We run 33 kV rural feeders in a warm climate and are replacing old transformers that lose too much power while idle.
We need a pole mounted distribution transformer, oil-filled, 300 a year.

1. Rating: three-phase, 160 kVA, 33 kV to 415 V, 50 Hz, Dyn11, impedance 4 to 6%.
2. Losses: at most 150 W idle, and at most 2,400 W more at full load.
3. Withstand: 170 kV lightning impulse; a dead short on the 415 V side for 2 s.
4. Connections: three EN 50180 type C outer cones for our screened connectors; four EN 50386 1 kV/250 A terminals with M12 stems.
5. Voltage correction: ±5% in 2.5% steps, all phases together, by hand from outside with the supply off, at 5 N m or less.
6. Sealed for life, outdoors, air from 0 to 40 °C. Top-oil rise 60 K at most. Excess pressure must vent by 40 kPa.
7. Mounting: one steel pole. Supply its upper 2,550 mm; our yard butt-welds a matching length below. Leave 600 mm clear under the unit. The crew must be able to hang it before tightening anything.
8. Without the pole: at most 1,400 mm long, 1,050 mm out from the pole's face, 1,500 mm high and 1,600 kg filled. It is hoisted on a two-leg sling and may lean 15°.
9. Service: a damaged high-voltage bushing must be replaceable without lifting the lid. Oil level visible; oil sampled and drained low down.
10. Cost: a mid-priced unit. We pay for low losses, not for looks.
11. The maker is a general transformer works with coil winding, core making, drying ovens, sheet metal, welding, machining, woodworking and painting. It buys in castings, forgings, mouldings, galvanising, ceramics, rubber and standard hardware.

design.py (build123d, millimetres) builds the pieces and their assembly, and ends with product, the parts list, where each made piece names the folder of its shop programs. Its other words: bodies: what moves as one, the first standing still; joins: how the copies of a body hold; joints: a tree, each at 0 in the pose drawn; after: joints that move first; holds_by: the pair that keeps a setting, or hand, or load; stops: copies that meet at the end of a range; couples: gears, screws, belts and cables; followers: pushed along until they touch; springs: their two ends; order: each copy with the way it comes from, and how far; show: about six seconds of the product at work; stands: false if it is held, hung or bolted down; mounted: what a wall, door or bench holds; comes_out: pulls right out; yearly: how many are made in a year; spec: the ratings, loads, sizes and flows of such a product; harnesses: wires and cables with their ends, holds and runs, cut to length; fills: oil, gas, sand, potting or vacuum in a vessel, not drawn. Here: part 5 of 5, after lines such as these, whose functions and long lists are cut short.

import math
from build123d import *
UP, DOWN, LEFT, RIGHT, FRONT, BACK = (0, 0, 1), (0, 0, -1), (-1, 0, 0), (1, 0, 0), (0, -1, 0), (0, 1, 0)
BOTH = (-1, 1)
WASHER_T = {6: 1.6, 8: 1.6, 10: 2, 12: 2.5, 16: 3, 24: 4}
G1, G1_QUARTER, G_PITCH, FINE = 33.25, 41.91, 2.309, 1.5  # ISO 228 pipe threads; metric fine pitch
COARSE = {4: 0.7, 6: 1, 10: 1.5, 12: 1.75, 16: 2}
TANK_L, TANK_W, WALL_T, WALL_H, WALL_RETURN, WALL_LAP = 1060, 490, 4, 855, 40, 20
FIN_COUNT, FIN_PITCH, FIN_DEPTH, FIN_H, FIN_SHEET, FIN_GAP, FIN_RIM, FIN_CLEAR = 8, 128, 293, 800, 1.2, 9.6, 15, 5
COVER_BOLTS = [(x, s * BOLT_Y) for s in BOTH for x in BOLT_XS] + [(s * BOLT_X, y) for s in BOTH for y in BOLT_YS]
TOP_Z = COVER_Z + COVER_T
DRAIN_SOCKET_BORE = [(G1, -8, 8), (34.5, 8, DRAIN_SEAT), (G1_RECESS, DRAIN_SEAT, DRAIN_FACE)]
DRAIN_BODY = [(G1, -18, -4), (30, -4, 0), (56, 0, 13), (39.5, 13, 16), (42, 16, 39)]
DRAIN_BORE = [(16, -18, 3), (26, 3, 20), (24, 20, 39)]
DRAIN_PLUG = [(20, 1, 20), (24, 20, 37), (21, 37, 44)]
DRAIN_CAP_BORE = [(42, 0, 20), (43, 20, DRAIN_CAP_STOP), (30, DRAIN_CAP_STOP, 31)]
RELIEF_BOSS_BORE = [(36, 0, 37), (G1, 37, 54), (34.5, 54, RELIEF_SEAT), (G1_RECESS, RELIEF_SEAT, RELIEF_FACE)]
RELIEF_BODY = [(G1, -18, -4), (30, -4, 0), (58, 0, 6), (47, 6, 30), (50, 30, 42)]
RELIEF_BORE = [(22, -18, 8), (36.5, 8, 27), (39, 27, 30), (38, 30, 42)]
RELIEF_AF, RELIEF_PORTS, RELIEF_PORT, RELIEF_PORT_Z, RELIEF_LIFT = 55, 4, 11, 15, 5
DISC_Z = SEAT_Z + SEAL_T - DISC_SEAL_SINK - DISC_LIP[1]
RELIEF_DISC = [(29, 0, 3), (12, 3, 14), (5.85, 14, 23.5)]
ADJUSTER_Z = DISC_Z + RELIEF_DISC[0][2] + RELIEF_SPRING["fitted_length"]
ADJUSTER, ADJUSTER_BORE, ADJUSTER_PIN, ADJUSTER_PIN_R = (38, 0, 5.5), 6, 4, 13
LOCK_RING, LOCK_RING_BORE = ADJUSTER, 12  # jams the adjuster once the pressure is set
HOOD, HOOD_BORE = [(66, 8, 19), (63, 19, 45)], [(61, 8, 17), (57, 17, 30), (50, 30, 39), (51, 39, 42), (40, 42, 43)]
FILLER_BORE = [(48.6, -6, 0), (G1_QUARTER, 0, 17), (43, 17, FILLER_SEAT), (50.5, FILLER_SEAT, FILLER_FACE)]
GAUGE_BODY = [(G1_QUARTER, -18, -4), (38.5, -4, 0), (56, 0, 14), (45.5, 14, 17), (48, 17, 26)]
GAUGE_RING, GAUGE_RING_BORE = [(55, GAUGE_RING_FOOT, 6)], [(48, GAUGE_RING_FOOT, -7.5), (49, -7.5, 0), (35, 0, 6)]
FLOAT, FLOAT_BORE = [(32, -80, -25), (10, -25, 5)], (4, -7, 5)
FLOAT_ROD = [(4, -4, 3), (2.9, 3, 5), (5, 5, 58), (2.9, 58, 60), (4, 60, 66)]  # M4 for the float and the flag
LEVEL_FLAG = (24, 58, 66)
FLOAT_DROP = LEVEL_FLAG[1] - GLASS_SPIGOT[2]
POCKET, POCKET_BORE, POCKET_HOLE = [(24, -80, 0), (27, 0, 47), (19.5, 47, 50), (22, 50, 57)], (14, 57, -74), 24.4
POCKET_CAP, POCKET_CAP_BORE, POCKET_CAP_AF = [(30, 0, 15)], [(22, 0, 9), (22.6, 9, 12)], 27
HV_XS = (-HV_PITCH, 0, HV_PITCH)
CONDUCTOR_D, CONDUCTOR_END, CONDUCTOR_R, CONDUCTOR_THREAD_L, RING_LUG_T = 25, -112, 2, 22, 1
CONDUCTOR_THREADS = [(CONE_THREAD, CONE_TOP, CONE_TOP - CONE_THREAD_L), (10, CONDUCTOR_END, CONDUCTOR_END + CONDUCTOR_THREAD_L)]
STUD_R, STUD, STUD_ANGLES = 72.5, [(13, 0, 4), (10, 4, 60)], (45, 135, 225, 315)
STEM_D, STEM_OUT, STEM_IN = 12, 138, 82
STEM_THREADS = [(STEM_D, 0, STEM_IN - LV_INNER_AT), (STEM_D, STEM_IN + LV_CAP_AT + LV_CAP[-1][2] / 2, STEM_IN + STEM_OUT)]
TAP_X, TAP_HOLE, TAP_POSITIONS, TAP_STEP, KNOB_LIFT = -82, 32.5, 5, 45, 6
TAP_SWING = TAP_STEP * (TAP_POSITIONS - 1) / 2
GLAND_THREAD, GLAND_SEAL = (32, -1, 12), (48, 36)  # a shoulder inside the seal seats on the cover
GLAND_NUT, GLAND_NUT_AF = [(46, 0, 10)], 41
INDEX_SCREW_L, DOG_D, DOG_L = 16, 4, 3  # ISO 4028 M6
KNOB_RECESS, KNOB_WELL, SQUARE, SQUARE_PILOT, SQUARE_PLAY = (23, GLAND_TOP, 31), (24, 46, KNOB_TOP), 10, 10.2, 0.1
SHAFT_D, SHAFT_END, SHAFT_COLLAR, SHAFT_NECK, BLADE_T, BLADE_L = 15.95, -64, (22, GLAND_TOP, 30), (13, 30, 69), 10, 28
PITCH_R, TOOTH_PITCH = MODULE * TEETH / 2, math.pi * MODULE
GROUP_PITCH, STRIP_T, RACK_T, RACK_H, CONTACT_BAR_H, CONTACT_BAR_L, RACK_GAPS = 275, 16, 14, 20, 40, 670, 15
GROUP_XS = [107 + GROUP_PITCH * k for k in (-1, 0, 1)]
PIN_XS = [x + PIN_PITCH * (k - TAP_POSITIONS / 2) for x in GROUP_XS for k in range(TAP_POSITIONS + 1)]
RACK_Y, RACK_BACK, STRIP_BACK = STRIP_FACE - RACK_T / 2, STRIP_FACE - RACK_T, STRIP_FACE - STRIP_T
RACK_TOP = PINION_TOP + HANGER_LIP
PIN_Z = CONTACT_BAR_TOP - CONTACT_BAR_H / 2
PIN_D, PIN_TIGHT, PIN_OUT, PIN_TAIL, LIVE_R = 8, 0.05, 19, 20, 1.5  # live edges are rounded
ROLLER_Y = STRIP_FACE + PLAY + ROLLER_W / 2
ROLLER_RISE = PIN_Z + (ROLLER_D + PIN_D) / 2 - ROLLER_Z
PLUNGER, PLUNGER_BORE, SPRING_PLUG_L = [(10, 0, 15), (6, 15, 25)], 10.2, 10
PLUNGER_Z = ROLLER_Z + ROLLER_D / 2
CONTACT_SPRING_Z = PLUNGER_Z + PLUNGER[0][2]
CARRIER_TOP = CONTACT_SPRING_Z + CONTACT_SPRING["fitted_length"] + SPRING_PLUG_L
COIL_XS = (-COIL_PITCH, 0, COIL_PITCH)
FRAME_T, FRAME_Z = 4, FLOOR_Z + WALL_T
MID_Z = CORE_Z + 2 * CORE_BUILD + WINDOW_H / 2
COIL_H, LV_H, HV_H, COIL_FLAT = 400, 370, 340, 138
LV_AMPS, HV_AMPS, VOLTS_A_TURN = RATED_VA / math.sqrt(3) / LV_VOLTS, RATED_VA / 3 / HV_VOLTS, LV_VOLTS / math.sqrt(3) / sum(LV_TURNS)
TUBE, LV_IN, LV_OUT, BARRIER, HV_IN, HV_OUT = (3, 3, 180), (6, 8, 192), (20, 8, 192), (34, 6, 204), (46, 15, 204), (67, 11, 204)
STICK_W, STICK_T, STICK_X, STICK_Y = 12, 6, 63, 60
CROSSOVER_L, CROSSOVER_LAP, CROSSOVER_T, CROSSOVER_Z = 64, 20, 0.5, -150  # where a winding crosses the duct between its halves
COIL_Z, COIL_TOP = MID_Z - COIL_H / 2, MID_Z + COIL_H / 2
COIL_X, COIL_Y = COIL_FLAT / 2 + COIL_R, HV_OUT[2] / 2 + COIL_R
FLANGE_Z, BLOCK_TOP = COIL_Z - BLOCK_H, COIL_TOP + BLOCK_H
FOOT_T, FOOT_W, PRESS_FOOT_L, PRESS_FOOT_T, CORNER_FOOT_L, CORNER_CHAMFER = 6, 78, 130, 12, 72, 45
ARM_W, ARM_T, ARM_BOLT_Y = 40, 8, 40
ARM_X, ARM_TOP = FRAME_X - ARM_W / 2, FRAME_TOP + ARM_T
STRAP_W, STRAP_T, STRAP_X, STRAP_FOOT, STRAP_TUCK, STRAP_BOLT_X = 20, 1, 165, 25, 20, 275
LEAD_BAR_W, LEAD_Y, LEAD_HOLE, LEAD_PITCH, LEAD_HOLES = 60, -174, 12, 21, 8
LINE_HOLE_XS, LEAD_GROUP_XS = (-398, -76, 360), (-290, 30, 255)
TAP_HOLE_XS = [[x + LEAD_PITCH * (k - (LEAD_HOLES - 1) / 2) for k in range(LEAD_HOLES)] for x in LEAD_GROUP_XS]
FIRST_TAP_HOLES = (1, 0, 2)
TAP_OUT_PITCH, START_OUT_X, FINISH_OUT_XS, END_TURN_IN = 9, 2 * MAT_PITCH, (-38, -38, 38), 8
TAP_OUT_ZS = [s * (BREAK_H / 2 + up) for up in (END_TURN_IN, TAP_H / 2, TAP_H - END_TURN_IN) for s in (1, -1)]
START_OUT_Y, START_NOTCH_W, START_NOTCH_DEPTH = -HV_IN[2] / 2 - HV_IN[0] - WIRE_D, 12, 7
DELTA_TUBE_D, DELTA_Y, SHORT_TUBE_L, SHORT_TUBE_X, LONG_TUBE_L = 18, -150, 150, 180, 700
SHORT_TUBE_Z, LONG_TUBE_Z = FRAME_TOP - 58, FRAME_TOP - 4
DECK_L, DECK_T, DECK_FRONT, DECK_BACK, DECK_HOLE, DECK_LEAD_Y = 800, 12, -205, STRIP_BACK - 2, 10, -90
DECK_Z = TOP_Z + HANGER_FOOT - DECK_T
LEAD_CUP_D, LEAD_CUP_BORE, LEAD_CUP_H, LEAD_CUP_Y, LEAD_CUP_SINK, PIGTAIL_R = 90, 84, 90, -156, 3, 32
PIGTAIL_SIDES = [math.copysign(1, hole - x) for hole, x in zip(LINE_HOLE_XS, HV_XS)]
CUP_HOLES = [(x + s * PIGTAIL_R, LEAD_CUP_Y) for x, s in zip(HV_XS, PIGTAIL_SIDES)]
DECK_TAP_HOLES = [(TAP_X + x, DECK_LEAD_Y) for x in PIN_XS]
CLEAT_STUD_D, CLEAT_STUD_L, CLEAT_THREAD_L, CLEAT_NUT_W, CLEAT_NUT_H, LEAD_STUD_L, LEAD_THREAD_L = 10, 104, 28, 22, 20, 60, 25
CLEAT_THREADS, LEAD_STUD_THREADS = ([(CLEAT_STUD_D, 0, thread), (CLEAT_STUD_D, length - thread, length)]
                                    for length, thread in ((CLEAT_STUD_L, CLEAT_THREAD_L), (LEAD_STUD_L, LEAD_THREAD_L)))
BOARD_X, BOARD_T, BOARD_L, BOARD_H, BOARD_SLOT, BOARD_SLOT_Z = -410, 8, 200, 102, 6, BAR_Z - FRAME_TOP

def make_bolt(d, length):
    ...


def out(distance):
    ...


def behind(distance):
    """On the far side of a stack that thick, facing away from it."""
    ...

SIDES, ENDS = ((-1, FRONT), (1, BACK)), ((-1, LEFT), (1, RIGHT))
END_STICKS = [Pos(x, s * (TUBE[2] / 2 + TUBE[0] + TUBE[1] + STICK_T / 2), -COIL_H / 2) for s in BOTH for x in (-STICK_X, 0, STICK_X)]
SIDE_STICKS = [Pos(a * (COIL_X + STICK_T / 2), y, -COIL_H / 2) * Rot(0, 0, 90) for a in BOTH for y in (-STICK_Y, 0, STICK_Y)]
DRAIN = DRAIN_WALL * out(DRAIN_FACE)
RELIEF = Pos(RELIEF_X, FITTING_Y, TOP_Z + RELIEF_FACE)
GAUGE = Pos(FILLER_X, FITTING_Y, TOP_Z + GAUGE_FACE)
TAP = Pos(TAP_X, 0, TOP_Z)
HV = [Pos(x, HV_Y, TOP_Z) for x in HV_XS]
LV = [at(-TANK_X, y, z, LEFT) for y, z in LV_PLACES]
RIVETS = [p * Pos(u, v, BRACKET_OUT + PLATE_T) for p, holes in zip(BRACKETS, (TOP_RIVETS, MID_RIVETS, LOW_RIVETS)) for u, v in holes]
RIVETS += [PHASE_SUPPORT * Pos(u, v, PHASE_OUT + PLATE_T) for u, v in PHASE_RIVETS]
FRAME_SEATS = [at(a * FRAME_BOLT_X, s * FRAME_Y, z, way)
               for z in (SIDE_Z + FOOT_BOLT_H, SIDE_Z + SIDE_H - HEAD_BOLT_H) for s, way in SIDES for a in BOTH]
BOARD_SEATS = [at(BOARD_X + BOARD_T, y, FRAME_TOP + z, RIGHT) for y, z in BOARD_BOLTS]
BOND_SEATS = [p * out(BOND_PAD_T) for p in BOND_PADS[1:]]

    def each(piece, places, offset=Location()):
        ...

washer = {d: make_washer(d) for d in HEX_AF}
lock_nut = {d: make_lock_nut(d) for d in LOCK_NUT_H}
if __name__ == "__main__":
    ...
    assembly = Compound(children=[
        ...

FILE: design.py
        *each(washer[6], BOARD_SEATS),  # Support washer
        *each(make_bolt(6, 25), BOARD_SEATS, out(WASHER_T[6])),  # Support bolt
        *each(lock_nut[6], BOARD_SEATS, behind(BOARD_T + FRAME_T)),  # Support nut
    ])


# The product

def copies(name, first, last=None):
    """Names of copies: the first so many, or from first to last."""
    return [f"{name}-{k}" for k in (range(first, last + 1) if last else range(1, first + 1))]


def made(material, finish, *names):
    return {name: {"folder": name.lower().replace(" ", "_"), "material": material, "finish": finish} for name in names}


def bought(what, *names, **more):
    return {name: {"bought": what, **more} for name in names}


def thread(step, pitch, male=False):
    d, start, end = step
    return {"male": male, "d": d, "pitch": pitch, "from": [0, 0, start], "to": [0, 0, end]}


def joined(how, base, *others):
    return [[other, base, how] for other in others]


def paired(how, firsts, seconds):
    return [[a, b, how] for a, b in zip(firsts, seconds)]


def point(place, x=0, y=0, z=0):
    return list((place * Pos(x, y, z)).position)


def put(way, travel, *steps):
    """Steps that all come from one way; each is a copy, or a list of copies that go on together."""
    return [{"put": [step] if isinstance(step, str) else step, "from": way, "travel": travel} for step in steps]


def led(path, *steps):
    """The same for a way of several moves, given from the place outward."""
    return [{"put": [step] if isinstance(step, str) else step, "path": path} for step in steps]


def in_place(how, *steps):
    return [{"put": [step] if isinstance(step, str) else step, "in_place": how} for step in steps]


def group(name, first, *steps):
    return {"group": name, "steps": [{"put": [first]}, *steps]}


GREY, LIGHT_GREY, OXIDE_RED, GREEN = "#77746f paint", "#b4b1ac paint", "#4a0505 paint", "#a9d8a5 paint"
GALVANISED, BOARD, WOOD, RUBBER, CORD = "zinc steel", "#c9ab82 plastic", "beech", "black rubber", "#8a4a32 fabric"
RIVET = "blind rivet 3.2 x 10, dome, ISO 15983, stainless A2, grip 5 to 6.5"
BRAID = "flexible connector, tinned copper braid 75 mm2, 300 A, pressed ferrules 25 x 30, holes 11 and 13 at {}"
NYLON = {"material": "PA6-GF30", "finish": "white plastic"}

pieces = {
    **made("mild steel S235", GREY, "Tank wall", "Trough", "Drain end", "Trough end", "Front rail", "Fin tab", "Long rim bar",
           "Short rim bar", "Long gasket stop", "Short gasket stop", "Skid", "Back beam", "Saddle", "Stay bracket", "Locator wedge",
           "Bond pad", "Top plate bracket", "Middle plate bracket", "Low plate bracket", "Phase plate support", "Drain socket",
           "Rail stiffener", "Trough knee", "Fin panel", "Drain duct", "Duct lid"),  # the two bond pads on the top clamp take its paint
    **made("mild steel S235", LIGHT_GREY, "End stiffener", "Back stiffener"),
    **made("mild steel S235", "#e4e4e4 paint", "Fin rod"),
    **made("mild steel S235", OXIDE_RED, "Pole channel", "Pole batten", "Pole spacer"),
    **made("mild steel S235", GALVANISED, "Cover", "Long cover stiffener", "Short cover stiffener", "Spreader", "Lug gusset", "Lifting lug",
           "Phase tag", "Thermometer pocket", "Relief boss", "Filler pipe", "Filler socket", "Tap stopper", "Screen pad", "Pole clamp plate"),
    **made("mild steel S235", GREEN, "Bottom clamp", "Top clamp", "Side plate", "Lower cheek", "Upper cheek", "Small gusset",
           "Large gusset", "Press foot", "Corner foot", "Press plate", "Lifting eye", "Left stay arm", "Right stay arm", "Left upright",
           "Right upright", "Cleat support", "Board stand", "Locator foot", "Post tab", "Clamp shim"),
    **made("stainless steel 304", "stainless steel", "Earth flag", "Earth seat", "Phase plate"),
    **made("stainless steel 304", "#5c5950 paint", "Rating plate", "Notice plate"),
    **made("stainless steel 303", "stainless steel", "Tap shaft"),
    **made("stainless steel 17-4PH", "stainless steel", "Index pin"),
    **made("brass C360", "nickel", "Drain body", "Drain cap", "Pocket cap"),
    **made("brass C360", "brass", "Drain plug", "Relief body", "Relief disc", "Relief adjuster", "Relief lock ring", "Gauge body",
           "Gauge ring", "LV stem", "LV cap", "Tap gland", "Gland nut", "Index ring", "Tap knob", "Spring cup", "Contact pin",
           "Contact plunger", "Bushing screen", "Screen terminal"),
    **made("brass C260", "brass", "Screen lead"),
    **made("aluminium 6061-T6", "#c40d0d paint", "Relief hood", "Level flag"),
    **made("aluminium 6061-T6", "aluminium", "Claw", "Clamp ring", "Float rod"),
    **made("stainless steel 304", "stainless steel", "Relief spring", "Knob spring"),
    **made("spring steel", "steel", "Contact spring"),
    **made("rubber NBR", RUBBER, "Cover gasket", "HV gasket", "LV wall seal", "LV stem seal", "Valve seal", "Drain cap seal", "Disc seal",
           "Gauge seal", "Glass seal", "Gland seal"),
    **made("cast epoxy", "#6e0808 plastic", "HV bushing"),
    **made("porcelain", "#6e0808 plastic", "LV outer insulator", "LV inner insulator"),
    **made("copper ETP", "copper", "HV conductor", "Contact ring", "Line riser", "Neutral riser", "Phase bar a", "Phase bar b",
           "Phase bar c", "Neutral bar", "Neutral post", "Earth strap"),
    **made("copper ETP", "tin", "Riser lug", "Screen strap"),
    **made("phenolic laminate", "#7a4a22 plastic", "Pinion", "Rack", "Contact bar", "Tap bracket", "Contact carrier", "Cleat stud",
           "Lead bar stud", "Cleat nut", "Coupler", "Deck post"),
    **made("amorphous iron ribbon", "steel", "Inner core loop", "Outer core loop"),
    **made("copper winding", "copper", "LV inner winding", "LV outer winding", "HV inner winding", "HV outer winding", "Tap winding"),
    **made("insulation winding", BOARD, "Inner tube", "Main barrier", "LV inner collar", "LV outer collar", "HV inner collar",
           "HV outer collar", "LV duct mat", "Inner gap mat", "Outer gap mat", "HV duct mat", "Delta tube", "Long delta tube",
           "HV start collar", "Break collar", "Lead cup"),
    **made("pressboard", BOARD, "Phase wrap", "Core pad", "Yoke cover", "Lead shield", "Tap shield", "Clamp barrier", "Barrier sheet",
           "LV wall cushion", "LV stem cushion"),
    **made("laminated pressboard", BOARD, "Duct stick", "Phase barrier", "End filler", "Yoke board", "Yoke liner", "Limb packer",
           "Barrier strip", "Terminal board"),
    **made("densified wood", WOOD, "Coil block", "Press block", "End block", "Cross arm", "Lead bar", "Cleat", "Tube dropper",
           "Riser spacer", "Deck"),
    **bought("ISO4017 M10x30", "Cover bolt", finish="dark grey steel"),  # zinc-nickel plated
    **bought("ISO4017 M10x45", "Arm bolt"),
    **bought("ISO4017 M10x30", "Bar bolt"),
    **bought("ISO4017 M10x25", "Stay bolt"),
    **bought("ISO4017 M10x20", "Terminal bolt", "Block bolt"),
    **bought("ISO4017 M12x30", "Frame bolt"),
    **bought("ISO4017 M6x12", "Strap bolt"),
    **bought("ISO4017 M6x25", "Support bolt"),
    **bought("ISO4017 M6x40", "Post bolt"),
    **bought("ISO4017 M6x10", "Screen bolt", material="stainless steel", finish="stainless steel"),
    **bought("ISO4017 M24x150", "Pole bolt"),
    **bought("ISO4032 M10", "Cover nut", "Bar nut", "Stay nut", "Bushing nut"),
    **bought("ISO4032 M12", "Press lock nut"),
    **bought("ISO4032 M12", "Stem nut", material="brass", finish="brass"),
    **bought("ISO7040 M6", "Support nut", "Post nut"),
    **bought("ISO7040 M10", "Arm nut", "Block nut"),
    **bought("ISO7040 M12", "Frame nut"),
    **bought("ISO7040 M24", "Pole nut"),
    **bought("ISO7089 M6", "Post washer", "Support washer"),
    **bought("ISO7089 M6", "Screen washer", material="stainless steel", finish="stainless steel"),
    **bought("ISO7089 M10", "Cover washer", "Arm washer", "Bar washer", "Block washer"),
    **bought("large washer ISO7093 M10, 30 x 2.5, zinc steel", "Stay washer", material="mild steel", finish=GALVANISED, grams=12.2),
    **bought("ISO7089 M12", "Frame washer", "Press washer"),
    **bought("large washer ISO7093 M12, 37 x 3, zinc steel", "Stem washer", material="mild steel", finish=GALVANISED, grams=22.2),
    **bought("ISO7089 M16", "Shaft washer"),
    **bought("ISO7089 M24", "Pole washer"),
    **bought("conical spring washer DIN 6796 M10, 23 x 10.5 x 2.5", "Bushing washer", "Stay conical washer", "Bar conical washer",
             material="spring steel", finish=GALVANISED, grams=6.45),
    **bought("ribbed lock washer VS 10, 16 x 10.5 x 1.5", "Terminal washer", material="spring steel", finish=GALVANISED, grams=1.35),
    **bought("ribbed lock washer VS 6, 10 x 6.4 x 1", "Strap lock washer", material="spring steel", finish=GALVANISED, grams=0.36),
    **bought("conical spring washer DIN 6796 M12, 29 x 13 x 3", "Stem conical washer", material="spring steel", finish=GALVANISED,
             grams=12.4),
    **bought("disc spring DIN 2093 A, 25 x 12.2 x 1.5, 2930 N", "Stem disc spring", material="spring steel 51CrV4",
             finish="phosphated, dark grey", grams=4.4),
    **bought(BRAID.format(145), "Phase link", material="copper", finish="tin", grams=140),
    **bought(BRAID.format(120), "Neutral link", material="copper", finish="tin", grams=122),
    **bought("ISO4762 M6x25", "Deck screw", **NYLON),
    **bought("ISO4762 M6x35", "Contact bar screw", **NYLON),
    **bought("ISO4762 M6x50", "Carrier screw", **NYLON),
    **bought("ISO7380 M6x12", "Knob screw", material="brass", finish="brass"),
    **bought("set screw with dog point, ISO 4028, M6 x 16, A2", "Index screw", material="stainless steel", finish="stainless steel",
             grams=2.4, threads=[thread((6, 0, INDEX_SCREW_L - DOG_L), COARSE[6], True)]),
    **bought("ISO4026 M12x10", "Spring plug", **NYLON),
    **bought("ISO4026 M12x35", "Press screw"),
    **bought("ORING 12x2.5", "Shaft O-ring", material="rubber NBR"),
    **bought("slotted spring pin ISO 8752 4 x 30, heavy duty, 11.24 kN", "Shaft pin", material="spring steel", finish="oiled spring steel",
             grams=1.77),
    **bought("slotted spring pin ISO 8752 4 x 45, heavy duty, 11.24 kN", "Pinion pin", material="spring steel", finish="oiled spring steel",
             grams=2.66),
    **bought(RIVET, "Rivet", material="stainless steel", finish="stainless steel", grams=0.61, set=True),
    **bought(RIVET, "Rivet mandrel", material="stainless steel", finish="stainless steel", grams=0.26, set=True),
    # galvanised with the cover; a die then clears its thread
    **bought("weld stud M10 x 60, ISO 13918 PD, steel 4.8", "Bushing stud", material="mild steel", finish=GALVANISED, grams=33,
             threads=[thread(STUD[-1], COARSE[10], True)]),
    **bought("flanged sight dome 34 x 51, borosilicate glass", "Sight glass", material="glass", finish="clear", grams=40),
    **bought("level float 32 x 55, closed-cell NBR, with M4 insert", "Float", material="NBR foam", finish="black plastic", grams=12,
             threads=[thread(FLOAT_BORE, COARSE[4])]),
    **bought("braided cotton cord 3, 0.6 m", "Upper cord", "Lower cord", material="fabric", finish=CORD, grams=3),
    **bought("braided cotton cord 3, 0.2 m", "Lashing", material="fabric", finish=CORD, grams=1),
}

THREADS = {
    "Drain socket": [thread(DRAIN_SOCKET_BORE[0], G_PITCH)],
    "Drain body": [thread(DRAIN_BODY[0], G_PITCH, True), thread(DRAIN_BODY[-1], FINE, True), thread(DRAIN_BORE[-1], FINE)],
    "Drain plug": [thread(DRAIN_PLUG[1], FINE, True)],
    "Drain cap": [thread(DRAIN_CAP_BORE[0], FINE)],
    "Relief boss": [thread(RELIEF_BOSS_BORE[1], G_PITCH)],
    "Relief body": [thread(RELIEF_BODY[0], G_PITCH, True), thread(RELIEF_BODY[-1], FINE, True), thread(RELIEF_BORE[-1], FINE)],
    "Relief adjuster": [thread(ADJUSTER, FINE, True)],
    "Relief lock ring": [thread(LOCK_RING, FINE, True)],
    "Relief hood": [thread(HOOD_BORE[2], FINE)],
    "Filler socket": [thread(FILLER_BORE[1], G_PITCH)],
    "Gauge body": [thread(GAUGE_BODY[0], G_PITCH, True), thread(GAUGE_BODY[-1], FINE, True)],
    "Gauge ring": [thread(GAUGE_RING_BORE[0], FINE)],
    "Float rod": [thread(FLOAT_ROD[k], COARSE[4], True) for k in (0, -1)],
    "Level flag": [thread((FLOAT_ROD[-1][0], *LEVEL_FLAG[1:]), COARSE[4])],
    "Thermometer pocket": [thread(POCKET[-1], FINE, True)],
    "Pocket cap": [thread(POCKET_CAP_BORE[0], FINE)],
    "Tap gland": [thread(GLAND_THREAD, FINE, True)],
    "Press foot": [thread((12, 0, PRESS_FOOT_T), COARSE[12])],
    "Gland nut": [thread((GLAND_THREAD[0], *GLAND_NUT[0][1:]), FINE)],
    "LV stem": [thread(end, COARSE[STEM_D], True) for end in STEM_THREADS],
    "Cleat stud": [thread(end, COARSE[CLEAT_STUD_D], True) for end in CLEAT_THREADS],
    "Lead bar stud": [thread(end, COARSE[CLEAT_STUD_D], True) for end in LEAD_STUD_THREADS],
    "Cleat nut": [thread((CLEAT_STUD_D, 0, CLEAT_NUT_H), COARSE[CLEAT_STUD_D])],
    "HV conductor": [thread(hole, COARSE[hole[0]]) for hole in CONDUCTOR_THREADS],
}
for name, threads in THREADS.items():
    pieces[name]["threads"] = threads


LAYERS = ("LV inner winding", "LV duct mat", "LV outer winding", "Inner gap mat", "Main barrier", "Outer gap mat", "HV inner winding",
          "HV duct mat", "HV outer winding")


def pair_of(coil, name):
    """The two copies that belong to coil 1, 2 or 3."""
    return copies(name, 2 * coil - 1, 2 * coil)


def collars_of(coil, winding):
    if winding == "HV inner winding":
        return [f"HV inner collar-{coil}", f"HV start collar-{coil}"]
    return pair_of(coil, winding.replace("winding", "collar"))


def sticks_of(coil):
    """The loose sticks on the inner tube, and those under the phase wraps."""
    count = len(END_STICKS + SIDE_STICKS)
    sticks = copies("Duct stick", count * (coil - 1) + 1, count * coil)
    return sticks[:len(END_STICKS)], sticks[len(END_STICKS):]


def coil_joins(k):
    """Resin-dotted paper bonds the layers in the oven; the risers are welded to the foil, and the lug is sweated on."""
    layers, (inner, outer) = [f"{layer}-{k}" for layer in LAYERS], sticks_of(k)
    return [
        [f"Neutral riser-{k}", f"LV inner winding-{k}", "weld"], [f"Line riser-{k}", f"LV outer winding-{k}", "weld"],
        [f"Riser lug-{k}", f"Line riser-{k}", "solder"],
        *joined("glue", f"Inner tube-{k}", *inner, *pair_of(k, "Limb packer")),
        *joined("glue", f"Inner core loop-{min(k, 2)}", *pair_of(k, "Limb packer")),
        *joined("glue", layers[0], *inner), *paired("glue", layers, layers[1:]), [f"Break collar-{k}", layers[-1], "glue"],
        *[join for taps in pair_of(k, "Tap winding") for join in joined("glue", taps, layers[-1], *outer)],
        *[[collar, f"{layer}-{k}", "glue"] for layer in LAYERS if "winding" in layer for collar in collars_of(k, layer)],
        *paired("glue", outer, sorted(pair_of(k, "Phase wrap") * (len(outer) // 2))),
    ]


def coil_steps(k):
    """Layer on layer from the tube outward. Each riser is welded to its end of the foil on the winder's table, away from the paper."""
    inner, outer = sticks_of(k)
    steps = [*put(DOWN, 420, inner), *put(BACK, 30, f"Neutral riser-{k}")]
    for layer in LAYERS:
        steps += in_place("wound", f"{layer}-{k}")
        if layer == "LV outer winding":
            steps += put(BACK, 30, f"@line riser {k}")
        if "winding" in layer:
            steps += in_place("wound", collars_of(k, layer))
    return [group(f"line riser {k}", f"Line riser-{k}", *put(UP, 30, f"Riser lug-{k}")),
            group(f"coil {k}", f"Inner tube-{k}", *steps, *in_place("wound", pair_of(k, "Tap winding"), f"Break collar-{k}"),
                  *put(DOWN, 420, outer), *put(LEFT, 100, f"Phase wrap-{2 * k - 1}"), *put(RIGHT, 100, f"Phase wrap-{2 * k}"))]


def bar_bolts(first, last, *away):
    """Bolts from behind and nuts from the front; "away" is the rest of their way out."""
    return [*led([(0, 35, 0), *away], copies("Bar washer", first, last), copies("Bar bolt", first, last)),
            *led([(0, -20, 0), *away], copies("Bar conical washer", first, last), copies("Bar nut", first, last))]


# Screws in tapped holes, float, flag and laminate nuts are also set with thread-locking compound
joins = [
    # Tank: oil-tight MAG seams
    *joined("weld", "Trough-1", "Drain end-1", "Trough end-1", "Tank wall-1", "Fin panel-1", *copies("Skid", 2),
            *copies("Locator wedge", 4), *copies("Trough knee", FIN_COUNT)),
    *joined("weld", "Tank wall-1", "Drain end-1", "Trough end-1", "Fin panel-1", "Front rail-1", *copies("Long rim bar", 2),
            *copies("Short rim bar", 2), *copies("End stiffener", 2), "Back stiffener-1", *copies("Back beam", 2),
            *copies("Stay bracket", 2), "Top plate bracket-1", "Middle plate bracket-1",
            "Low plate bracket-1", "Phase plate support-1", "Bond pad-3"),
    *joined("weld", "Fin panel-1", "Front rail-1", *copies("Fin rod", 2)),
    ["Fin tab-1", "Fin rod-2", "weld"], ["Long rim bar-1", "Front rail-1", "weld"],
    *joined("weld", "Rail stiffener-1", "Front rail-1", "Fin panel-1", "Tank wall-1"),
    *[[short, long, "weld"] for short in copies("Short rim bar", 2) for long in copies("Long rim bar", 2)],
    *paired("weld", copies("Long gasket stop", 2) + copies("Short gasket stop", 2), copies("Long rim bar", 2) + copies("Short rim bar", 2)),
    *paired("weld", copies("Saddle", 2), copies("Back beam", 2)),
    *paired("weld", copies("Earth seat", 4), sorted(copies("Long rim bar", 2) * 2)),
    *joined("weld", "Drain end-1", "Drain socket-1", "Earth flag-1", "Drain duct-1", "Duct lid-1"),
    ["Duct lid-1", "Drain duct-1", "weld"],
    *[[batten, pole, "weld"] for batten in copies("Pole batten", 4) for pole in copies("Pole channel", 2)],
    *joined("weld", "Pole channel-1", *copies("Pole spacer", 2)),
    # Cover: MAG fillets and drawn-arc studs
    *joined("weld", "Cover-1", *copies("Long cover stiffener", 2), *copies("Short cover stiffener", 2), *copies("Lifting lug", 2),
            *copies("Phase tag", 3), *copies("Lug gusset", 4), *copies("Spreader", 4), "Earth flag-2", "Thermometer pocket-1",
            "Relief boss-1", "Filler pipe-1", "Tap stopper-1", *copies("Screen pad", 3)),
    *paired("weld", copies("Lug gusset", 4) + copies("Spreader", 4), sorted(copies("Short cover stiffener", 2) * 2) * 2),
    *[[long, short, "weld"] for long in copies("Long cover stiffener", 2) for short in copies("Short cover stiffener", 2)],
    *[["Cover-1", stud, "weld"] for stud in copies("Bushing stud", 12)],
    ["Filler socket-1", "Filler pipe-1", "weld"],
    *[join for insert in ("HV conductor", "Bushing screen", "Screen lead", "Screen terminal")
      for join in paired("overmould", copies("HV bushing", 3), copies(insert, 3))],
    *paired("solder", copies("Screen lead", 3) * 2, copies("Bushing screen", 3) + copies("Screen terminal", 3)),
    ["Disc seal-1", "Relief body-1", "glue"],
    # a rivet closes on the stub of its mandrel as it is set
    *paired("crimp", copies("Rivet mandrel", len(RIVETS)), copies("Rivet", len(RIVETS))),
    ["Index pin-1", "Tap knob-1", "press"], *joined("press", "Contact bar-1", *copies("Contact pin", 18)),  # knurled
    ["Shaft pin-1", "Tap shaft-1", "press"], ["Pinion pin-1", "Pinion-1", "press"],
    # Clamp frame: MAG fillets
    *joined("weld", "Bottom clamp-1", *copies("Large gusset", 13, 24), *copies("Small gusset", 4), *copies("Locator foot", 4)),
    *paired("weld", copies("Small gusset", 4), copies("Locator foot", 4)),
    *joined("weld", "Top clamp-1", *copies("Large gusset", 12), *copies("Press foot", 4), *copies("Corner foot", 4),
            *copies("Lifting eye", 2), *copies("Cleat support", 3), *copies("Bond pad", 2), *copies("Post tab", 2)),
    *paired("weld", copies("Large gusset", 12), sorted(copies("Press foot", 4) * 2) + copies("Corner foot", 4)),
    *[[f"{level} cheek-{k}", f"Side plate-{(k + 1) // 2}", "weld"] for level in ("Lower", "Upper") for k in (1, 2, 3, 4)],
    *joined("weld", "Left stay arm-1", "Left upright-1", "Board stand-1"), ["Right upright-1", "Right stay arm-1", "weld"],
    # Core and insulation
    *[join for k in (1, 2, 3) for join in coil_joins(k)],
    *joined("glue", "Outer core loop-1", *copies("Inner core loop", 2), *copies("Core pad", 2), *copies("Yoke liner", 4)),
    *paired("glue", copies("Yoke cover", 7), [f"Inner core loop-{k}" for k in (1, 1, 2, 2, 1, 1, 2)]),
    *paired("glue", copies("Phase barrier", 2) + copies("End filler", 2), ["Phase wrap-3", "Phase wrap-4", "Phase wrap-1", "Phase wrap-6"]),
    *paired("glue", copies("Yoke board", 4), ["HV outer collar-3"] * 2 + ["HV outer collar-4"] * 2),
    *joined("glue", "HV outer collar-3", *copies("Coil block", 4)), *joined("glue", "HV outer collar-4", *copies("Press block", 4)),
    *paired("glue", copies("End block", 4), [f"HV outer collar-{k}" for k in (1, 5, 2, 6)]),
    *joined("glue", "Top clamp-1", *copies("Lead shield", 3), *copies("Barrier strip", 4)),
    *joined("glue", "Clamp barrier-1", *copies("Barrier strip", 4)),
    *joined("glue", "Lead bar-1", *copies("Tube dropper", 4)), *joined("glue", "Long delta tube-1", *copies("Tube dropper", 4)),
    *paired("glue", copies("Tube dropper", 4), sorted(copies("Delta tube", 2) * 2)),
    *joined("glue", "Barrier sheet-1", *copies("Tap shield", 3)), *joined("glue", "Deck-1", *copies("Lead cup", 3)),
    # Cords
    *[[cord, sheet, "tie"] for cord in copies("Upper cord", 2) + copies("Lower cord", 2) for sheet in copies("Barrier sheet", 2)],
    *[[f"Lashing-{k}", held, "tie"] for k in (1, 2, 3) for held in (f"Line riser-{k}", "Neutral bar-1")],
    *paired("glue", copies("Riser spacer", 3), copies("Line riser", 3)),
]

tank_steps = [
    {"put": ["Trough-1"]}, *put(LEFT, 30, "Drain end-1", "Drain socket-1", "Earth flag-1"), *put(RIGHT, 30, "Trough end-1"),
    *put(DOWN, 30, copies("Skid", 2)), *put(UP, 200, copies("Locator wedge", 4), copies("Trough knee", FIN_COUNT)),
    *put(UP, 200, "Drain duct-1", "Duct lid-1"),
    *put(FRONT, 40, "Fin panel-1"), *put(UP, WALL_H, "Tank wall-1"), *put(UP, 300, copies("Stay bracket", 2), "Bond pad-3"),
    *put(UP, 60, "Rail stiffener-1"), *put(FRONT, 40, "Front rail-1", copies("Fin rod", 2), "Fin tab-1"),
    *put(UP, 30, copies("Long rim bar", 2), copies("Short rim bar", 2), copies("Long gasket stop", 2), copies("Short gasket stop", 2)),
    *put(DOWN, 30, copies("Earth seat", 4)),
    *put(BACK, 80, "Back stiffener-1", copies("Back beam", 2), copies("Saddle", 2)), *put(RIGHT, 80, "End stiffener-2"),
    *put(LEFT, 80, "End stiffener-1", ["Top plate bracket-1", "Middle plate bracket-1", "Low plate bracket-1", "Phase plate support-1"]),
]
active_steps = [
    *[step for k in (1, 2, 3) for step in coil_steps(k)],
    group("core and coils", "@coil 2", *put(LEFT, 100, "Phase barrier-1", "@coil 1", "End filler-1"),
          *put(RIGHT, 100, "Phase barrier-2", "@coil 3", "End filler-2"),
          *put(DOWN, 40, copies("Yoke board", 2), copies("Coil block", 4) + copies("End block", 2)),
          *put(UP, 320, copies("Yoke board", 3, 4), copies("Press block", 4) + copies("End block", 3, 4)),
          # the coils are lowered over the opened loops, whose laps are then closed
          *in_place("opened", "Inner core loop-1", "Inner core loop-2", "Outer core loop-1"), *put(UP, 620, copies("Limb packer", 6)),
          *put(DOWN, 30, "Core pad-1"), *put(DOWN, 130, copies("Yoke liner", 2)),
          *put(UP, 260, "Core pad-2", copies("Yoke cover", 7), copies("Yoke liner", 3, 4))),
    group("bottom clamp", "Bottom clamp-1",
          *put(FRONT, 100, copies("Large gusset", 13, 18), copies("Small gusset", 2), copies("Locator foot", 2)),
          *put(BACK, 100, copies("Large gusset", 19, 24), copies("Small gusset", 3, 4), copies("Locator foot", 3, 4))),
    group("top clamp", "Top clamp-1",
          *put(FRONT, 100, copies("Press foot", 2) + copies("Corner foot", 2), copies("Large gusset", 4) + copies("Large gusset", 9, 10),
               "Lifting eye-1"),
          *put(BACK, 100, copies("Press foot", 3, 4) + copies("Corner foot", 3, 4),
               copies("Large gusset", 5, 8) + copies("Large gusset", 11, 12), "Lifting eye-2"),
          *put(UP, 80, copies("Bond pad", 2), copies("Cleat support", 3), copies("Post tab", 2))),
    *[group(f"side {k}", f"Side plate-{k}", *put(FRONT, 20, [f"Lower cheek-{2 * k - 1}", f"Upper cheek-{2 * k - 1}"]),
            *put(BACK, 20, [f"Lower cheek-{2 * k}", f"Upper cheek-{2 * k}"])) for k in (1, 2)],
    group("left stay", "Left stay arm-1", *put(UP, 40, "Left upright-1", "Board stand-1")),
    group("right stay", "Right stay arm-1", *put(UP, 40, "Right upright-1")),
    group("lead bar", "Lead bar-1", *put(DOWN, 20, copies("Tube dropper", 4)), *put(LEFT, 700, "Long delta tube-1", "Delta tube-1"),
          *put(RIGHT, 200, "Delta tube-2")),
    group("front sheet", "Barrier sheet-1", *put(BACK, 20, copies("Tap shield", 3))),
    group("pinion bracket", "Tap bracket-1", *put(DOWN, 100, "Pinion-1"), *put(UP, 30, "Coupler-1"), *put(RIGHT, 60, "Pinion pin-1")),
    group("selector", "Contact bar-1", *put(FRONT, 40, copies("Contact pin", 18)), *put(UP, 30, "Rack-1", copies("Contact ring", 3)),
          *put(BACK, 50, copies("Contact carrier", 3)),
          *put(UP, 60, copies("Carrier screw", 6), copies("Contact plunger", 3), copies("Contact spring", 3), copies("Spring plug", 3)),
          *put(UP, 90, "@pinion bracket", "Tap bracket-2"), *put(FRONT, 40, copies("Contact bar screw", 4))),
    group("deck", "Deck-1", *put(DOWN, 30, copies("Deck post", 2)), *put(UP, 40, copies("Deck screw", 4), "@selector", copies("Lead cup", 3)),
          *put(DOWN, 150, copies("Deck screw", 5, 8))),
    group("active part", "@bottom clamp", *put(UP, 40, copies("Block bolt", 4)),
          *put(DOWN, 40, copies("Block washer", 4), copies("Block nut", 4)), *put(UP, 200, "@core and coils"),
          *put(LEFT, 120, "@side 1"), *put(RIGHT, 120, "@side 2"),
          *put(UP, 300, copies("Press plate", 4), "@top clamp"),
          *put(FRONT, 120, [f"Frame bolt-{k}" for k in (1, 2, 5, 6)]), *put(BACK, 120, [f"Frame bolt-{k}" for k in (3, 4, 7, 8)]),
          *[step for k, seat in enumerate(FRAME_SEATS, 1)
            for step in led([(0, math.copysign(30, -seat.position.Y), 0), (math.copysign(100, seat.position.X), 0, 0)], f"Frame washer-{k}",
                            f"Frame nut-{k}")],
          *put(UP, 260, copies("Press screw", 4), copies("Press washer", 4), copies("Press lock nut", 4), copies("Lead shield", 3),
               copies("Barrier strip", 4), "Clamp barrier-1"),
          *led([(STRAP_FOOT, 0, 0), (0, 0, 150)], "Earth strap-1"),
          *put(UP, 150, copies("Strap lock washer", 2), copies("Strap bolt", 2)),
          *put(UP, 200, "Neutral bar-1", "Neutral post-1"), *bar_bolts(4, 7), *put(UP, 30, copies("Riser spacer", 3)),
          *in_place("tied", copies("Lashing", 3)), *put(UP, 200, copies("Cleat", 3), "Phase bar a-1", "Phase bar b-1", "Phase bar c-1"),
          *bar_bolts(1, 3), *put(UP, 150, copies("Cleat", 4, 6)), *put(LEFT, 28, copies("Cleat nut", 7, 12)),
          *put(UP, 150, copies("Cleat stud", 6), copies("Cleat nut", 6)),
          *put(LEFT, 120, "Terminal board-1", "Cross arm-1", "@left stay"),
          *put(UP, 150, "Cross arm-2", "@right stay", copies("Arm bolt", 4)), *put(LEFT, 80, "Clamp shim-1"), *put(RIGHT, 80, "Clamp shim-2"),
          *put(RIGHT, 30, copies("Support washer", 2), copies("Support bolt", 2)), *put(LEFT, 20, copies("Support nut", 2)),
          *led([(0, 0, -25), (-80, 0, 0)], copies("Arm washer", 2), copies("Arm nut", 2)),
          *led([(0, 0, -25), (80, 0, 0)], copies("Arm washer", 3, 4), copies("Arm nut", 3, 4)),
          *put(UP, 150, "@lead bar", copies("Lead bar stud", 2), copies("Cleat nut", 13, 14)), *put(DOWN, 25, copies("Cleat nut", 15, 16)),
          *put(UP, 150, "@deck"), *led([(-45, 0, 0), (0, 0, 40), (0, -200, 0)], *copies("Post washer", 4), *copies("Post bolt", 4)),
          *put(RIGHT, 20, copies("Post nut", 4)),
          *put(FRONT, 30, "@front sheet"), *put(BACK, 30, "Barrier sheet-2"),
          *in_place("tied", copies("Upper cord", 2), copies("Lower cord", 2))),
    *put(UP, 1100, "@active part"), *led([(0, 26, 0), (60, 0, 0)], copies("Stay bolt", 2)),
    *led([(0, 26, 0), (-80, 0, 0)], copies("Stay bolt", 3, 4)),
    *put(FRONT, 30, copies("Stay washer", 4), copies("Stay conical washer", 4), copies("Stay nut", 4),
         "Strap lock washer-3", "Strap bolt-3"),
]
lv_steps = [
    *[group(f"LV bushing {k}", f"LV stem-{k}", *put(LEFT, 80, f"Stem nut-{k}"),
            *put(RIGHT, 170, f"LV cap-{k}", f"LV stem seal-{k}", f"LV outer insulator-{k}", f"LV wall seal-{k}")) for k in (1, 2, 3, 4)],
    *put(LEFT, 100, *[f"@LV bushing {k}" for k in (1, 2, 3, 4)]),
    *led([(80, 0, 0), (0, 0, 300)], copies("LV wall cushion", 4), copies("LV inner insulator", 4)),
    *led([(50, 0, 0), (0, 0, 300)], copies("LV stem cushion", 4), copies("Stem washer", 4),
         *[copies("Stem disc spring", 4 * k + 1, 4 * k + 4) for k in range(4)], copies("Stem nut", 5, 8)),
    *led([(27, 0, 0), (0, 0, 300)], copies("Phase link", 3) + ["Neutral link-1"]),
    *bar_bolts(8, 11, (15, 0, 0), (0, 0, 300)),
    *led([(23, 0, 0), (0, 0, 300)], copies("Stem conical washer", 4), copies("Stem nut", 9, 12)),
]
cover_steps = [
    group("tap shaft", "Tap shaft-1", *put(DOWN, 140, "Shaft O-ring-2", "Shaft O-ring-1")),
    group("tap knob", "Tap knob-1", *put(DOWN, 20, "Index pin-1")),
    group("cover", "Cover-1", *put(DOWN, 70, "Tap stopper-1", copies("Short cover stiffener", 2), copies("Long cover stiffener", 2),
                                   copies("Lug gusset", 4), copies("Spreader", 4)),
          *put(UP, 100, copies("Phase tag", 3), copies("Lifting lug", 2), "Earth flag-2", "Thermometer pocket-1", "Relief boss-1",
               "Filler pipe-1", "Filler socket-1", copies("Screen pad", 3), copies("Bushing stud", 12)),
          *put(DOWN, 80, "Gland seal-1", "Tap gland-1"), *put(UP, 40, "Gland nut-1", "Index ring-1"), *put(BACK, 20, "Index screw-1"),
          *put(UP, 150, "@tap shaft"), *put(DOWN, 60, "Shaft washer-1"), *led([(0, 35, 0), (0, 0, -60)], "Shaft pin-1"),
          *put(UP, 60, "@tap knob", "Knob spring-1", "Spring cup-1", "Knob screw-1")),
    *put(UP, 30, "Cover gasket-1"), *put(UP, 200, "@cover"), *put(UP, 50, copies("Cover bolt", len(COVER_BOLTS))),
    *[step for washers, nuts, way in (((1, 15), (1, 17), FRONT), ((16, 30), (18, 34), BACK),
                                      ((31, 37), (35, 41), LEFT), ((38, 44), (42, 48), RIGHT))
      for step in led([(0, 0, -25), [100 * v for v in way]], copies("Cover washer", *washers), copies("Cover nut", *nuts))],
    # each line lead is drawn up through its hole in the cover, and its ring is bolted to the bushing in the open
    *[group(f"HV bushing {k}", f"Bushing screen-{k}", *put(RIGHT, 10, f"Screen lead-{k}", f"Screen terminal-{k}"),
            *put(UP, 130, f"HV conductor-{k}"), *in_place("poured", f"HV bushing-{k}"),
            *put(DOWN, 30, f"Terminal washer-{k}", f"Terminal bolt-{k}")) for k in (1, 2, 3)],
    *put(UP, 180, copies("HV gasket", 3), "@HV bushing 1", "@HV bushing 2", "@HV bushing 3", copies("Screen strap", 3),
         copies("Screen washer", 6), copies("Screen bolt", 6), copies("Claw", 12), copies("Clamp ring", 3), copies("Bushing washer", 12),
         copies("Bushing nut", 12)),
]
fitting_steps = [
    *put(LEFT, 60, "Valve seal-1", "Drain body-1", "Drain plug-1", "Drain cap seal-1", "Drain cap-1"),
    *put(UP, 60, "Valve seal-2", "Relief body-1", "Disc seal-1", "Relief disc-1", "Relief spring-1", "Relief adjuster-1",
         "Relief lock ring-1", "Relief hood-1", "Pocket cap-1"),
    group("gauge", "Gauge body-1", *put(UP, 70, "Float rod-1", "Level flag-1"), *put(DOWN, 50, "Float-1"),
          *put(UP, 70, "Glass seal-1", "Sight glass-1", "Glass seal-2", "Gauge ring-1")),
    *put(UP, 100, "Gauge seal-1", "@gauge"),  # after filling in a vacuum chamber
    *put(LEFT, 20, ["Rating plate-1", "Phase plate-1", *copies("Notice plate", 2)],
         copies("Rivet", len(RIVETS)) + copies("Rivet mandrel", len(RIVETS))),
]
pole_steps = [
    group("pole", "Pole channel-1", *put(FRONT, 20, copies("Pole batten", 2)), *put(LEFT, 60, copies("Pole spacer", 2), "Pole channel-2"),
          *put(BACK, 20, copies("Pole batten", 3, 4), copies("Pole clamp plate", 2), copies("Pole washer", 2)),
          *put(BACK, 160, copies("Pole bolt", 2)), *put(FRONT, 60, copies("Pole washer", 3, 4), copies("Pole nut", 2))),
    # on site the pole stands, and the transformer is lowered over its slack bolts onto its battens
    *led([(0, 0, -70), (0, 80, 0)], "@pole"),
]

# Supply: 33 kV, 2.8 A from the fused line, by the cones and line leads to the delta; the tap leads put a contact ring in each phase.
# Output: 415 V, 223 A from the star, by risers, lugs, bars and links to the four stems.
# Earth: core, strap, frame, bond, tank, flag; each bushing's screen, strap, pad, cover, flag; and cover, corner bolts, seats, tank.
LEAD_WIRE, CROSSOVER_WIRE, BOND_WIRE, LEAD_WAY = "2.5 mm2 PTFE brown", "0.75 mm2 PTFE brown", "6 mm2 PTFE green-yellow", (0, -0.5, 1)
LEAD_COVER, PAIR_COVER, END_COVER = "brown conduit 5", "brown conduit 6", "brown sleeve"
# Every lead is drawn straight from cleat to cleat before tanking. The only slack is one turn in each cup, to lift the bushing
LEAD_SLACK, PIN_LEAD_L, PIGTAIL_L, PIGTAIL_ANGLES, PIGTAIL_UP = 2, 50, 240, range(60, 360, 60), 14
START_LEAD_LS, DELTA_LINK_LS, CORNER_LEAD_LS = (207, 148, 178), (156, 115, 195), (71, 87, 72)
DECK_LEAD_BENDS, SPLICE_UP, BOND_L = 8, 45, 190
IN_LEAD_BAR, IN_DECK, ON_COLLAR = ARM_TOP + ARM_T / 2, DECK_Z + DECK_T / 2, (-COIL_Y - TAP_OUT_PITCH / 2, COIL_TOP - STICK_T)


def taped(on, *place, along=UP):
    return {"by": "tape", "on": on, "at": list(place), "along": along}


def taut(start, end, slack=LEAD_SLACK):
    """The cut length of a straight stretch."""
    return round(math.dist(start["at"], end["at"])) + slack


def tap_leads(k):
    """Six leads, by turns from the tap windings above and below the break, up the coil and through lead bar and deck to their pins."""
    phase, count, ends, holds, runs, wires = "ABC"[k], TAP_POSITIONS + 1, {}, {}, [], []
    for n, (x, z) in enumerate(zip(TAP_HOLE_XS[k][FIRST_TAP_HOLES[k]:], TAP_OUT_ZS), 1):
        tap_x, pin = COIL_XS[k] + TAP_OUT_PITCH * (n - (count + 1) / 2), count * k + n
        tap = {"on": pair_of(k + 1, "Tap winding")[z > 0], "by": "lead", "at": [tap_x, -COIL_Y, MID_Z + z], "out": LEAD_WAY}
        ends[f"tap{n}"] = tap
        ends[f"pin{n}"] = {"on": f"Contact pin-{pin}", "by": "solder", "at": point(TAP, PIN_XS[pin - 1], STRIP_BACK - PIN_TAIL, PIN_Z),
                           "out": FRONT}
        collar = holds[f"collar{n}"] = taped(f"HV outer collar-{2 * k + 2}", tap_x, *ON_COLLAR)
        bar = holds[f"bar{n}"] = taped("Lead bar-1", x, LEAD_Y, IN_LEAD_BAR)
        deck = holds[f"deck{n}"] = taped("Deck-1", *DECK_TAP_HOLES[pin - 1], IN_DECK)
        runs += [{"via": [f"tap{n}", taut(tap, collar, 1), f"collar{n}", taut(collar, bar), f"bar{n}", taut(bar, deck, DECK_LEAD_BENDS),
                          f"deck{n}"], "cover": LEAD_COVER},
                 {"via": [f"deck{n}", PIN_LEAD_L, f"pin{n}"], "cover": END_COVER}]
        wires.append([f"{phase}{n}", f"tap{n}.1", f"pin{n}.1", LEAD_WIRE, HV_AMPS])
    return {"name": f"Tap leads {phase}", "after": "Post nut-4", "ends": ends, "holds": holds, "runs": runs, "wires": wires}


def hv_crossover(k):
    """The wire of one winding, from its inner half across the duct to its outer half."""
    phase, y, z = "ABC"[k], STICK_T / 2 - HV_OUT[2] / 2 - HV_OUT[0], MID_Z + CROSSOVER_Z
    ends = {half: {"on": f"HV {half} winding-{k + 1}", "by": "lead", "at": [COIL_XS[k] - s * CROSSOVER_L / 2, y - s * STICK_T / 3, z],
                   "out": way}
            for half, (s, way) in zip(("inner", "outer"), ENDS)}
    return {"name": f"Crossover {phase}", "after": f"HV outer winding-{k + 1}", "ends": ends, "runs": [["inner", CROSSOVER_L + 1, "outer"]],
            "wires": [[f"{phase} middle", "inner.1", "outer.1", CROSSOVER_WIRE, HV_AMPS]]}


def line_lead(k):
    """One corner of the delta: the finish of a winding and the start of the one before it, spliced to the lead of the bushing."""
    phase, before, x = "ABC"[k], (k - 1) % 3, LINE_HOLE_XS[k]
    start_x, side = COIL_XS[before] + START_OUT_X, PIGTAIL_SIDES[k]
    if k:
        tube, middle, half, z = f"Delta tube-{k}", BOTH[before] * SHORT_TUBE_X, SHORT_TUBE_L / 2, SHORT_TUBE_Z
    else:
        tube, middle, half, z = "Long delta tube-1", 0, -LONG_TUBE_L / 2, LONG_TUBE_Z
    ends = {
        "finish": {"on": f"Tap winding-{2 * k + 1}", "by": "weld", "at": [COIL_XS[k] + FINISH_OUT_XS[k], -COIL_Y, MID_Z + TAP_OUT_ZS[-1]],
                   "out": LEAD_WAY},
        "start": {"on": f"HV inner winding-{before + 1}", "by": "lead", "at": [start_x, START_OUT_Y, MID_Z + HV_H / 2], "out": UP},
        "corner": {"by": "splice", "at": [x, LEAD_Y, IN_LEAD_BAR + SPLICE_UP], "along": UP},
        "bushing": {"on": f"Terminal bolt-{k + 1}", "by": "ring M10", "at": point(HV[k], z=CONDUCTOR_END), "out": (side, 0, 0), "row": DOWN},
    }
    holds = {"bar": taped("Lead bar-1", x, LEAD_Y, IN_LEAD_BAR), "deck": taped("Deck-1", *CUP_HOLES[k], IN_DECK),
             "collar": taped(f"HV outer collar-{2 * k + 2}", COIL_XS[k] + FINISH_OUT_XS[k], *ON_COLLAR),
             "notch": taped(f"HV start collar-{before + 1}", start_x, START_OUT_Y, COIL_TOP),
             **{mouth: taped(tube, middle + s * half, DELTA_Y, z, along=RIGHT) for s, mouth in zip(BOTH, ("entry", "exit"))}}
    low, high = DECK_Z + DECK_T + PIGTAIL_UP, TOP_Z + CONDUCTOR_END
    pigtail = [point(Pos(HV_XS[k], LEAD_CUP_Y) * Rot(0, 0, side * a), side * PIGTAIL_R, 0, low + (high - low) * a / 360)
               for a in PIGTAIL_ANGLES]
    runs = [
        {"via": ["start", taut(ends["start"], holds["notch"], 0), "notch"], "cover": LEAD_COVER},
        {"via": ["notch", START_LEAD_LS[k], [start_x, START_OUT_Y, BLOCK_TOP], [start_x, DELTA_Y, z], "entry"], "cover": LEAD_COVER,
         "dressed": True},
        {"via": ["entry", abs(2 * half) + 1, "exit", DELTA_LINK_LS[k], [x, LEAD_Y, SHORT_TUBE_Z], "bar", taut(holds["bar"], holds["collar"]),
                 "collar", taut(holds["collar"], ends["finish"], 1), "finish"], "cover": LEAD_COVER},
        {"via": ["bar", SPLICE_UP + 1, "corner"], "cover": PAIR_COVER},
        {"via": ["corner", CORNER_LEAD_LS[k], "deck"], "cover": LEAD_COVER},
        {"via": ["deck", PIGTAIL_L, *pigtail, "bushing"], "cover": END_COVER},
    ]
    wires = [[phase, "finish.1", "corner.1", LEAD_WIRE, HV_AMPS], [phase, "start.1", "corner.1", LEAD_WIRE, HV_AMPS],
             [phase, "corner.1", "bushing.1", LEAD_WIRE, math.sqrt(3) * HV_AMPS]]
    return {"name": f"Line lead {phase}", "after": "Post nut-4", "ends": ends, "holds": holds, "runs": runs, "wires": wires}


earth_bond = {
    "name": "Earth bond", "after": "Strap bolt-2",
    "ends": {"frame": {"on": "Strap bolt-2", "by": "ring M6", "at": point(BOND_SEATS[0]), "out": BACK, "row": UP},
             "tank": {"on": "Strap bolt-3", "by": "ring M6", "at": point(BOND_SEATS[1]), "out": DOWN, "row": FRONT,
                      "after": "Strap bolt-3"}},
    "runs": [["frame", BOND_L, "tank"]],
    "wires": [["PE", "frame.1", "tank.1", BOND_WIRE]],
}
RACK_TRAVEL = PITCH_R * math.radians(TAP_SWING)

product = {
    "name": "Pole-mounted distribution transformer, 160 kVA, 33 kV / 415 V",
    "yearly": 300,
    "pieces": pieces,
    "bodies": {
        "tank": [],
        "tap shaft": ["Tap shaft-1", *copies("Shaft O-ring", 2), "Spring cup-1", "Knob screw-1", "Knob spring-1", "Shaft washer-1",
                      "Shaft pin-1", "Coupler-1", "Pinion-1", "Pinion pin-1"],
        "tap knob": ["Tap knob-1", "Index pin-1"],
        "rack": ["Rack-1", *copies("Contact carrier", 3), *copies("Carrier screw", 6), *copies("Spring plug", 3),
                 *copies("Contact spring", 3)],
        # a ring also rolls and floats under its plunger
        **{f"contact {k}": [f"Contact ring-{k}", f"Contact plunger-{k}"] for k in (1, 2, 3)},
        "relief disc": ["Relief disc-1"],
        "float": ["Float rod-1", "Float-1", "Level flag-1"],
        "drain cap": ["Drain cap-1"],
        "drain plug": ["Drain plug-1"],
    },
    "joins": joins,

    "joints": [
        {"name": "tap", "type": "hinge", "on": "tank", "moves": "tap shaft", "at": point(TAP), "axis": UP, "range": [-TAP_SWING, TAP_SWING],
         "after": {"knob lift": KNOB_LIFT}, "holds_by": ["Index pin-1", "Index ring-1"]},
        {"name": "knob lift", "type": "slide", "on": "tap shaft", "moves": "tap knob", "at": point(TAP, z=KNOB_WELL[1]), "axis": UP,
         "range": [0, KNOB_LIFT]},
        {"name": "rack", "type": "slide", "on": "tank", "moves": "rack", "at": point(TAP, 0, RACK_Y, RACK_TOP - RACK_H / 2), "axis": RIGHT,
         "range": [-RACK_TRAVEL, RACK_TRAVEL]},
        *[{"name": f"contact {k}", "type": "slide", "on": "rack", "moves": f"contact {k}", "at": point(TAP, x, ROLLER_Y, PLUNGER_Z),
           "axis": UP, "range": [0, ROLLER_RISE + 0.5]}
          for k, x in enumerate(GROUP_XS, 1)],
        {"name": "relief", "type": "slide", "on": "tank", "moves": "relief disc", "at": point(RELIEF, z=ADJUSTER_Z), "axis": UP,
         "range": [0, RELIEF_LIFT], "holds_by": "load"},
        {"name": "oil level", "type": "slide", "on": "tank", "moves": "float", "at": point(GAUGE), "axis": UP, "range": [-FLOAT_DROP, 0],
         "holds_by": "load"},
        {"name": "drain cap", "type": "screw", "on": "tank", "moves": "drain cap", "at": point(DRAIN), "axis": LEFT, "pitch": FINE,
         "range": [0, 7200], "comes_out": True},
        {"name": "drain", "type": "screw", "on": "tank", "moves": "drain plug", "at": point(DRAIN), "axis": LEFT, "pitch": FINE,
         "range": [0, 4680], "comes_out": True, "after": {"drain cap": 7200}},
    ],
    "stops": [
        *[{"joint": "tap", "at": s * TAP_SWING, "between": ["Index pin-1", "Index ring-1"]} for s in BOTH],
        {"joint": "knob lift", "at": 0, "between": ["Tap knob-1", "Index ring-1"]},
        {"joint": "knob lift", "at": KNOB_LIFT, "between": ["Tap knob-1", "Spring cup-1"]},
        {"joint": "relief", "at": 0, "between": ["Relief disc-1", "Disc seal-1"]},
        {"joint": "relief", "at": RELIEF_LIFT, "between": ["Relief disc-1", "Relief adjuster-1"]},
        {"joint": "oil level", "at": 0, "between": ["Float-1", "Gauge body-1"]},
        {"joint": "oil level", "at": -FLOAT_DROP, "between": ["Level flag-1", "Gauge body-1"]},
    ],
    "couples": [{"follows": "rack", "drive": "tap", "ratio": math.radians(PITCH_R), "between": ["Rack-1", "Pinion-1"]}],
    "followers": [{"joint": f"contact {k}", "between": [f"Contact ring-{k}", *copies("Contact pin", 6 * k - 5, 6 * k)], "toward": -1}
                  for k in (1, 2, 3)],
    "springs": [
        {"copy": "Knob spring-1", "from": ["tap knob", point(TAP, z=KNOB_WELL[1])], "to": ["tap shaft", point(TAP, z=SHAFT_NECK[2])]},
        {"copy": "Relief spring-1", "from": ["relief disc", point(RELIEF, z=DISC_Z + RELIEF_DISC[0][2])],
         "to": ["tank", point(RELIEF, z=ADJUSTER_Z)]},
        *[{"copy": f"Contact spring-{k}", "from": [f"contact {k}", point(TAP, x, ROLLER_Y, CONTACT_SPRING_Z)],
           "to": ["rack", point(TAP, x, ROLLER_Y, CARRIER_TOP - SPRING_PLUG_L)]}
          for k, x in enumerate(GROUP_XS, 1)],
    ],
    "harnesses": [leads(k) for leads in (hv_crossover, tap_leads, line_lead) for k in range(3)] + [earth_bond],
    "order": tank_steps + active_steps + lv_steps + cover_steps + fitting_steps + pole_steps,
    "show": [
        {"move": {"knob lift": KNOB_LIFT}, "seconds": 0.4}, {"move": {"tap": TAP_SWING}, "seconds": 0.8},
        {"move": {"tap": -TAP_SWING}, "seconds": 1.4},
        {"move": {"tap": 0}, "seconds": 0.8}, {"move": {"knob lift": 0}, "seconds": 0.3},
        {"move": {"relief": RELIEF_LIFT}, "seconds": 0.3}, {"move": {"relief": 0}, "seconds": 0.3},
        {"move": {"drain cap": 7200}, "seconds": 1}, {"move": {"drain": 1080}, "seconds": 0.6},
        {"move": {"oil level": -FLOAT_DROP}, "seconds": 0.8},
    ],
    "fills": [{"in": "Tank wall-1", "of": "mineral oil", "litres": 340}],
    "stands": False,
    "mounted": copies("Pole channel", 2),  # the pole goes on down into the ground
    "spec": {
        "grams": 1350000,
        "volts": 33000, "amps": 223, "hz": 50, "ka": 4.6, "bil_kv": 170, "watts_lost": 2280, "cooling": "ONAN",
        "mates": [*[[name, "cone C"] for name in copies("HV bushing", 3)], *[[name, "stud M12"] for name in copies("LV stem", 4)],
                  ["LV outer insulator-2", "bushing 1/250"], ["Tank wall-1", "tank hole 1/250", point(LV[1]), LEFT],
                  *[[name, "lug M12"] for name in copies("Earth flag", 2)],
                  *[[name, "lug M10"] for name in copies("Riser lug", 3)]],
        "loads": [*[{"on": lug, "newtons": 7000, "way": UP} for lug in copies("Lifting lug", 2)], {"in": "Tank wall-1", "bar": 0.3},
                  {"joint": "tap", "newton_metres": 3}],
        "work": [{"drive": "tap", "by": "hand", "out": "rack", "travel": 2 * RACK_TRAVEL, "newtons": 110}],
        "flows": [
            {"of": "oil", "bar": 0.4, "in": point(DRAIN, z=DRAIN_BORE[0][1] + 2), "out": point(DRAIN, z=DRAIN_PLUG[-1][2] - 2), "bore": 6,
             "open": {"drain cap": 7200, "drain": 1080}, "shut": {"drain cap": 7200, "drain": 0}},
            {"of": "oil", "bar": 0.3, "in": point(RELIEF, z=RELIEF_BORE[0][1] + 2), "out": point(RELIEF, RELIEF_AF / 2, z=RELIEF_PORT_Z),
             "open": {"relief": RELIEF_LIFT}, "shut": {"relief": 0}},
        ],
    },
}
